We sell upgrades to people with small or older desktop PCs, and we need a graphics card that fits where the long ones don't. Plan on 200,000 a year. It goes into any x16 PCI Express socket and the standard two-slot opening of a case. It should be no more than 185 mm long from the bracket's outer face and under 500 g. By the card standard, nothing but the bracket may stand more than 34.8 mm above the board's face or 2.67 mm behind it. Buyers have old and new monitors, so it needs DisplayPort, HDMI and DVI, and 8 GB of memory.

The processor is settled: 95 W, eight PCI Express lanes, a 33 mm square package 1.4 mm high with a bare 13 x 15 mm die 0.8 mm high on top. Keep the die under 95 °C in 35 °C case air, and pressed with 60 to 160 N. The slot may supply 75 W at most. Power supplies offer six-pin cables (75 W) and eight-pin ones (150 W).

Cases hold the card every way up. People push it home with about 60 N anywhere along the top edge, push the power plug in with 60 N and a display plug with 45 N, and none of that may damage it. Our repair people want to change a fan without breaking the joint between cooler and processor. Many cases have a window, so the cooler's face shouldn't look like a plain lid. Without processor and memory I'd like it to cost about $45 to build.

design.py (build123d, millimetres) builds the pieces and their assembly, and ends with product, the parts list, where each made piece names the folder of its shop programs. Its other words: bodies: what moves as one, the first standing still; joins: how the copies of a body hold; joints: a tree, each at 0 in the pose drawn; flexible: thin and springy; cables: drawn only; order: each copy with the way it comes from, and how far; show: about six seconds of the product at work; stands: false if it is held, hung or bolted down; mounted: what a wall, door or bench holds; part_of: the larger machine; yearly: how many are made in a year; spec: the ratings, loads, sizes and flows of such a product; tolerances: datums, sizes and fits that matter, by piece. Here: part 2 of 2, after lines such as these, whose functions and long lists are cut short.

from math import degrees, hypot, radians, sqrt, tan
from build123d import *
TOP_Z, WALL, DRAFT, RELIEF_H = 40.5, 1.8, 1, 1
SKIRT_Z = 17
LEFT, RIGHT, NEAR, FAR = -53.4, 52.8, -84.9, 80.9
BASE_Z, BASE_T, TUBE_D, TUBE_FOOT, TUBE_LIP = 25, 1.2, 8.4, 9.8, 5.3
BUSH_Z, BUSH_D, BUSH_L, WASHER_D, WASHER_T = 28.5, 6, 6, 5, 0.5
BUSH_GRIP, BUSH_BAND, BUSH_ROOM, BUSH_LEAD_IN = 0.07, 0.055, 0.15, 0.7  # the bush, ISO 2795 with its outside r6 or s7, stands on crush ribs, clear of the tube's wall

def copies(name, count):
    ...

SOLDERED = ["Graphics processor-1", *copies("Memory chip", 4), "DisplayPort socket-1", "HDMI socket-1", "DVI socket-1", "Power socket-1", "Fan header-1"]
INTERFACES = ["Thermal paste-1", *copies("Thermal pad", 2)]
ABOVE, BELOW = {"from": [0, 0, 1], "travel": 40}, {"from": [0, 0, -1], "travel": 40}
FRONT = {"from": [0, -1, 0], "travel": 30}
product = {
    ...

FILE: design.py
    "order": [
        # Shaft and yoke lie in the mould first, and the hub is moulded over them
        {"group": "rotor", "steps": [{"put": ["Impeller-1"]}, {"put": ["Shaft-1", "Yoke-1"], **BELOW}, {"put": ["Ring magnet-1"], **BELOW}, {"put": ["Hub badge-1"], **ABOVE}]},
        # The lead is on the driver board: its plug goes down through the notch in the floor, and its wires are pressed up into the combs
        {"group": "motor", "steps": [{"put": ["Motor base-1"]}, *[{"put": [part], **ABOVE} for part in ("Sleeve bearing-1", "Driver board-1", "Stator-1")]]},
        {"group": "hood", "steps": [
            {"put": ["Shroud-1"]},
            {"put": ["@motor"], **ABOVE},
            {"put": copies("Fan screw", 3), **ABOVE},
            {"put": ["Thrust washer-1"], **ABOVE},
            {"put": ["@rotor"], **ABOVE},
            *[{"put": [part], **BELOW} for part in ("Thrust washer-2", "Retaining clip-1", "Bearing seal-1")]]},
        {"group": "sink", "steps": [{"put": ["Heat sink-1"]}, {"put": copies("Stand-off", 4), **BELOW}, {"put": INTERFACES, **BELOW}]},
        {"put": ["Main board-1"]},
        {"put": SOLDERED, **ABOVE},
        {"put": ["@sink"], **ABOVE},
        {"put": copies("Sink spring", 4), **BELOW},
        {"put": copies("Sink screw", 4), **BELOW},
        {"put": ["@hood"], **ABOVE},
        {"put": copies("Shroud screw", 4), **BELOW},
        {"put": ["Fan plug-1"], "from": [-1, 0, 0], "travel": 12},  # it already hangs on the fan's lead
        {"put": ["Bracket-1"], **FRONT},
        {"put": copies("Bracket screw", 2), **BELOW},
        {"put": copies("Jack post", 2), **FRONT},
    ],
    "show": [{"move": {"fan": 360}, "seconds": 2}, {"move": {"fan": 2160}, "seconds": 4, "steady": True}],  # it runs at up to 3,000 rpm

    "tolerances": {"Motor base": {"features": [{"at": [0, 0, BUSH_Z - BASE_Z + BUSH_L / 2], "d": BUSH_D - BUSH_GRIP, "size": [-BUSH_BAND, BUSH_BAND]}]}},  # over the ribs' crests
    "stands": False,
    "mounted": ["Bracket-1"],  # the computer's socket holds the board's contact tab as well
    "part_of": "desktop computer",
    "spec": {"size": [180, 132, 42], "grams": 410, "volts": 12, "watts": 120, "loads": [
        {"on": "DVI socket-1", "newtons": 45, "way": [0, 1, 0]},
        {"on": "Power socket-1", "newtons": 60, "way": [1, 0, 0]},
        {"on": "Shroud-1", "newtons": 60, "way": [1, 0, 0], "at": [LEFT, 0, (SKIRT_Z + TOP_Z) / 2]}]},  # the hand that pushes the card into its socket
}
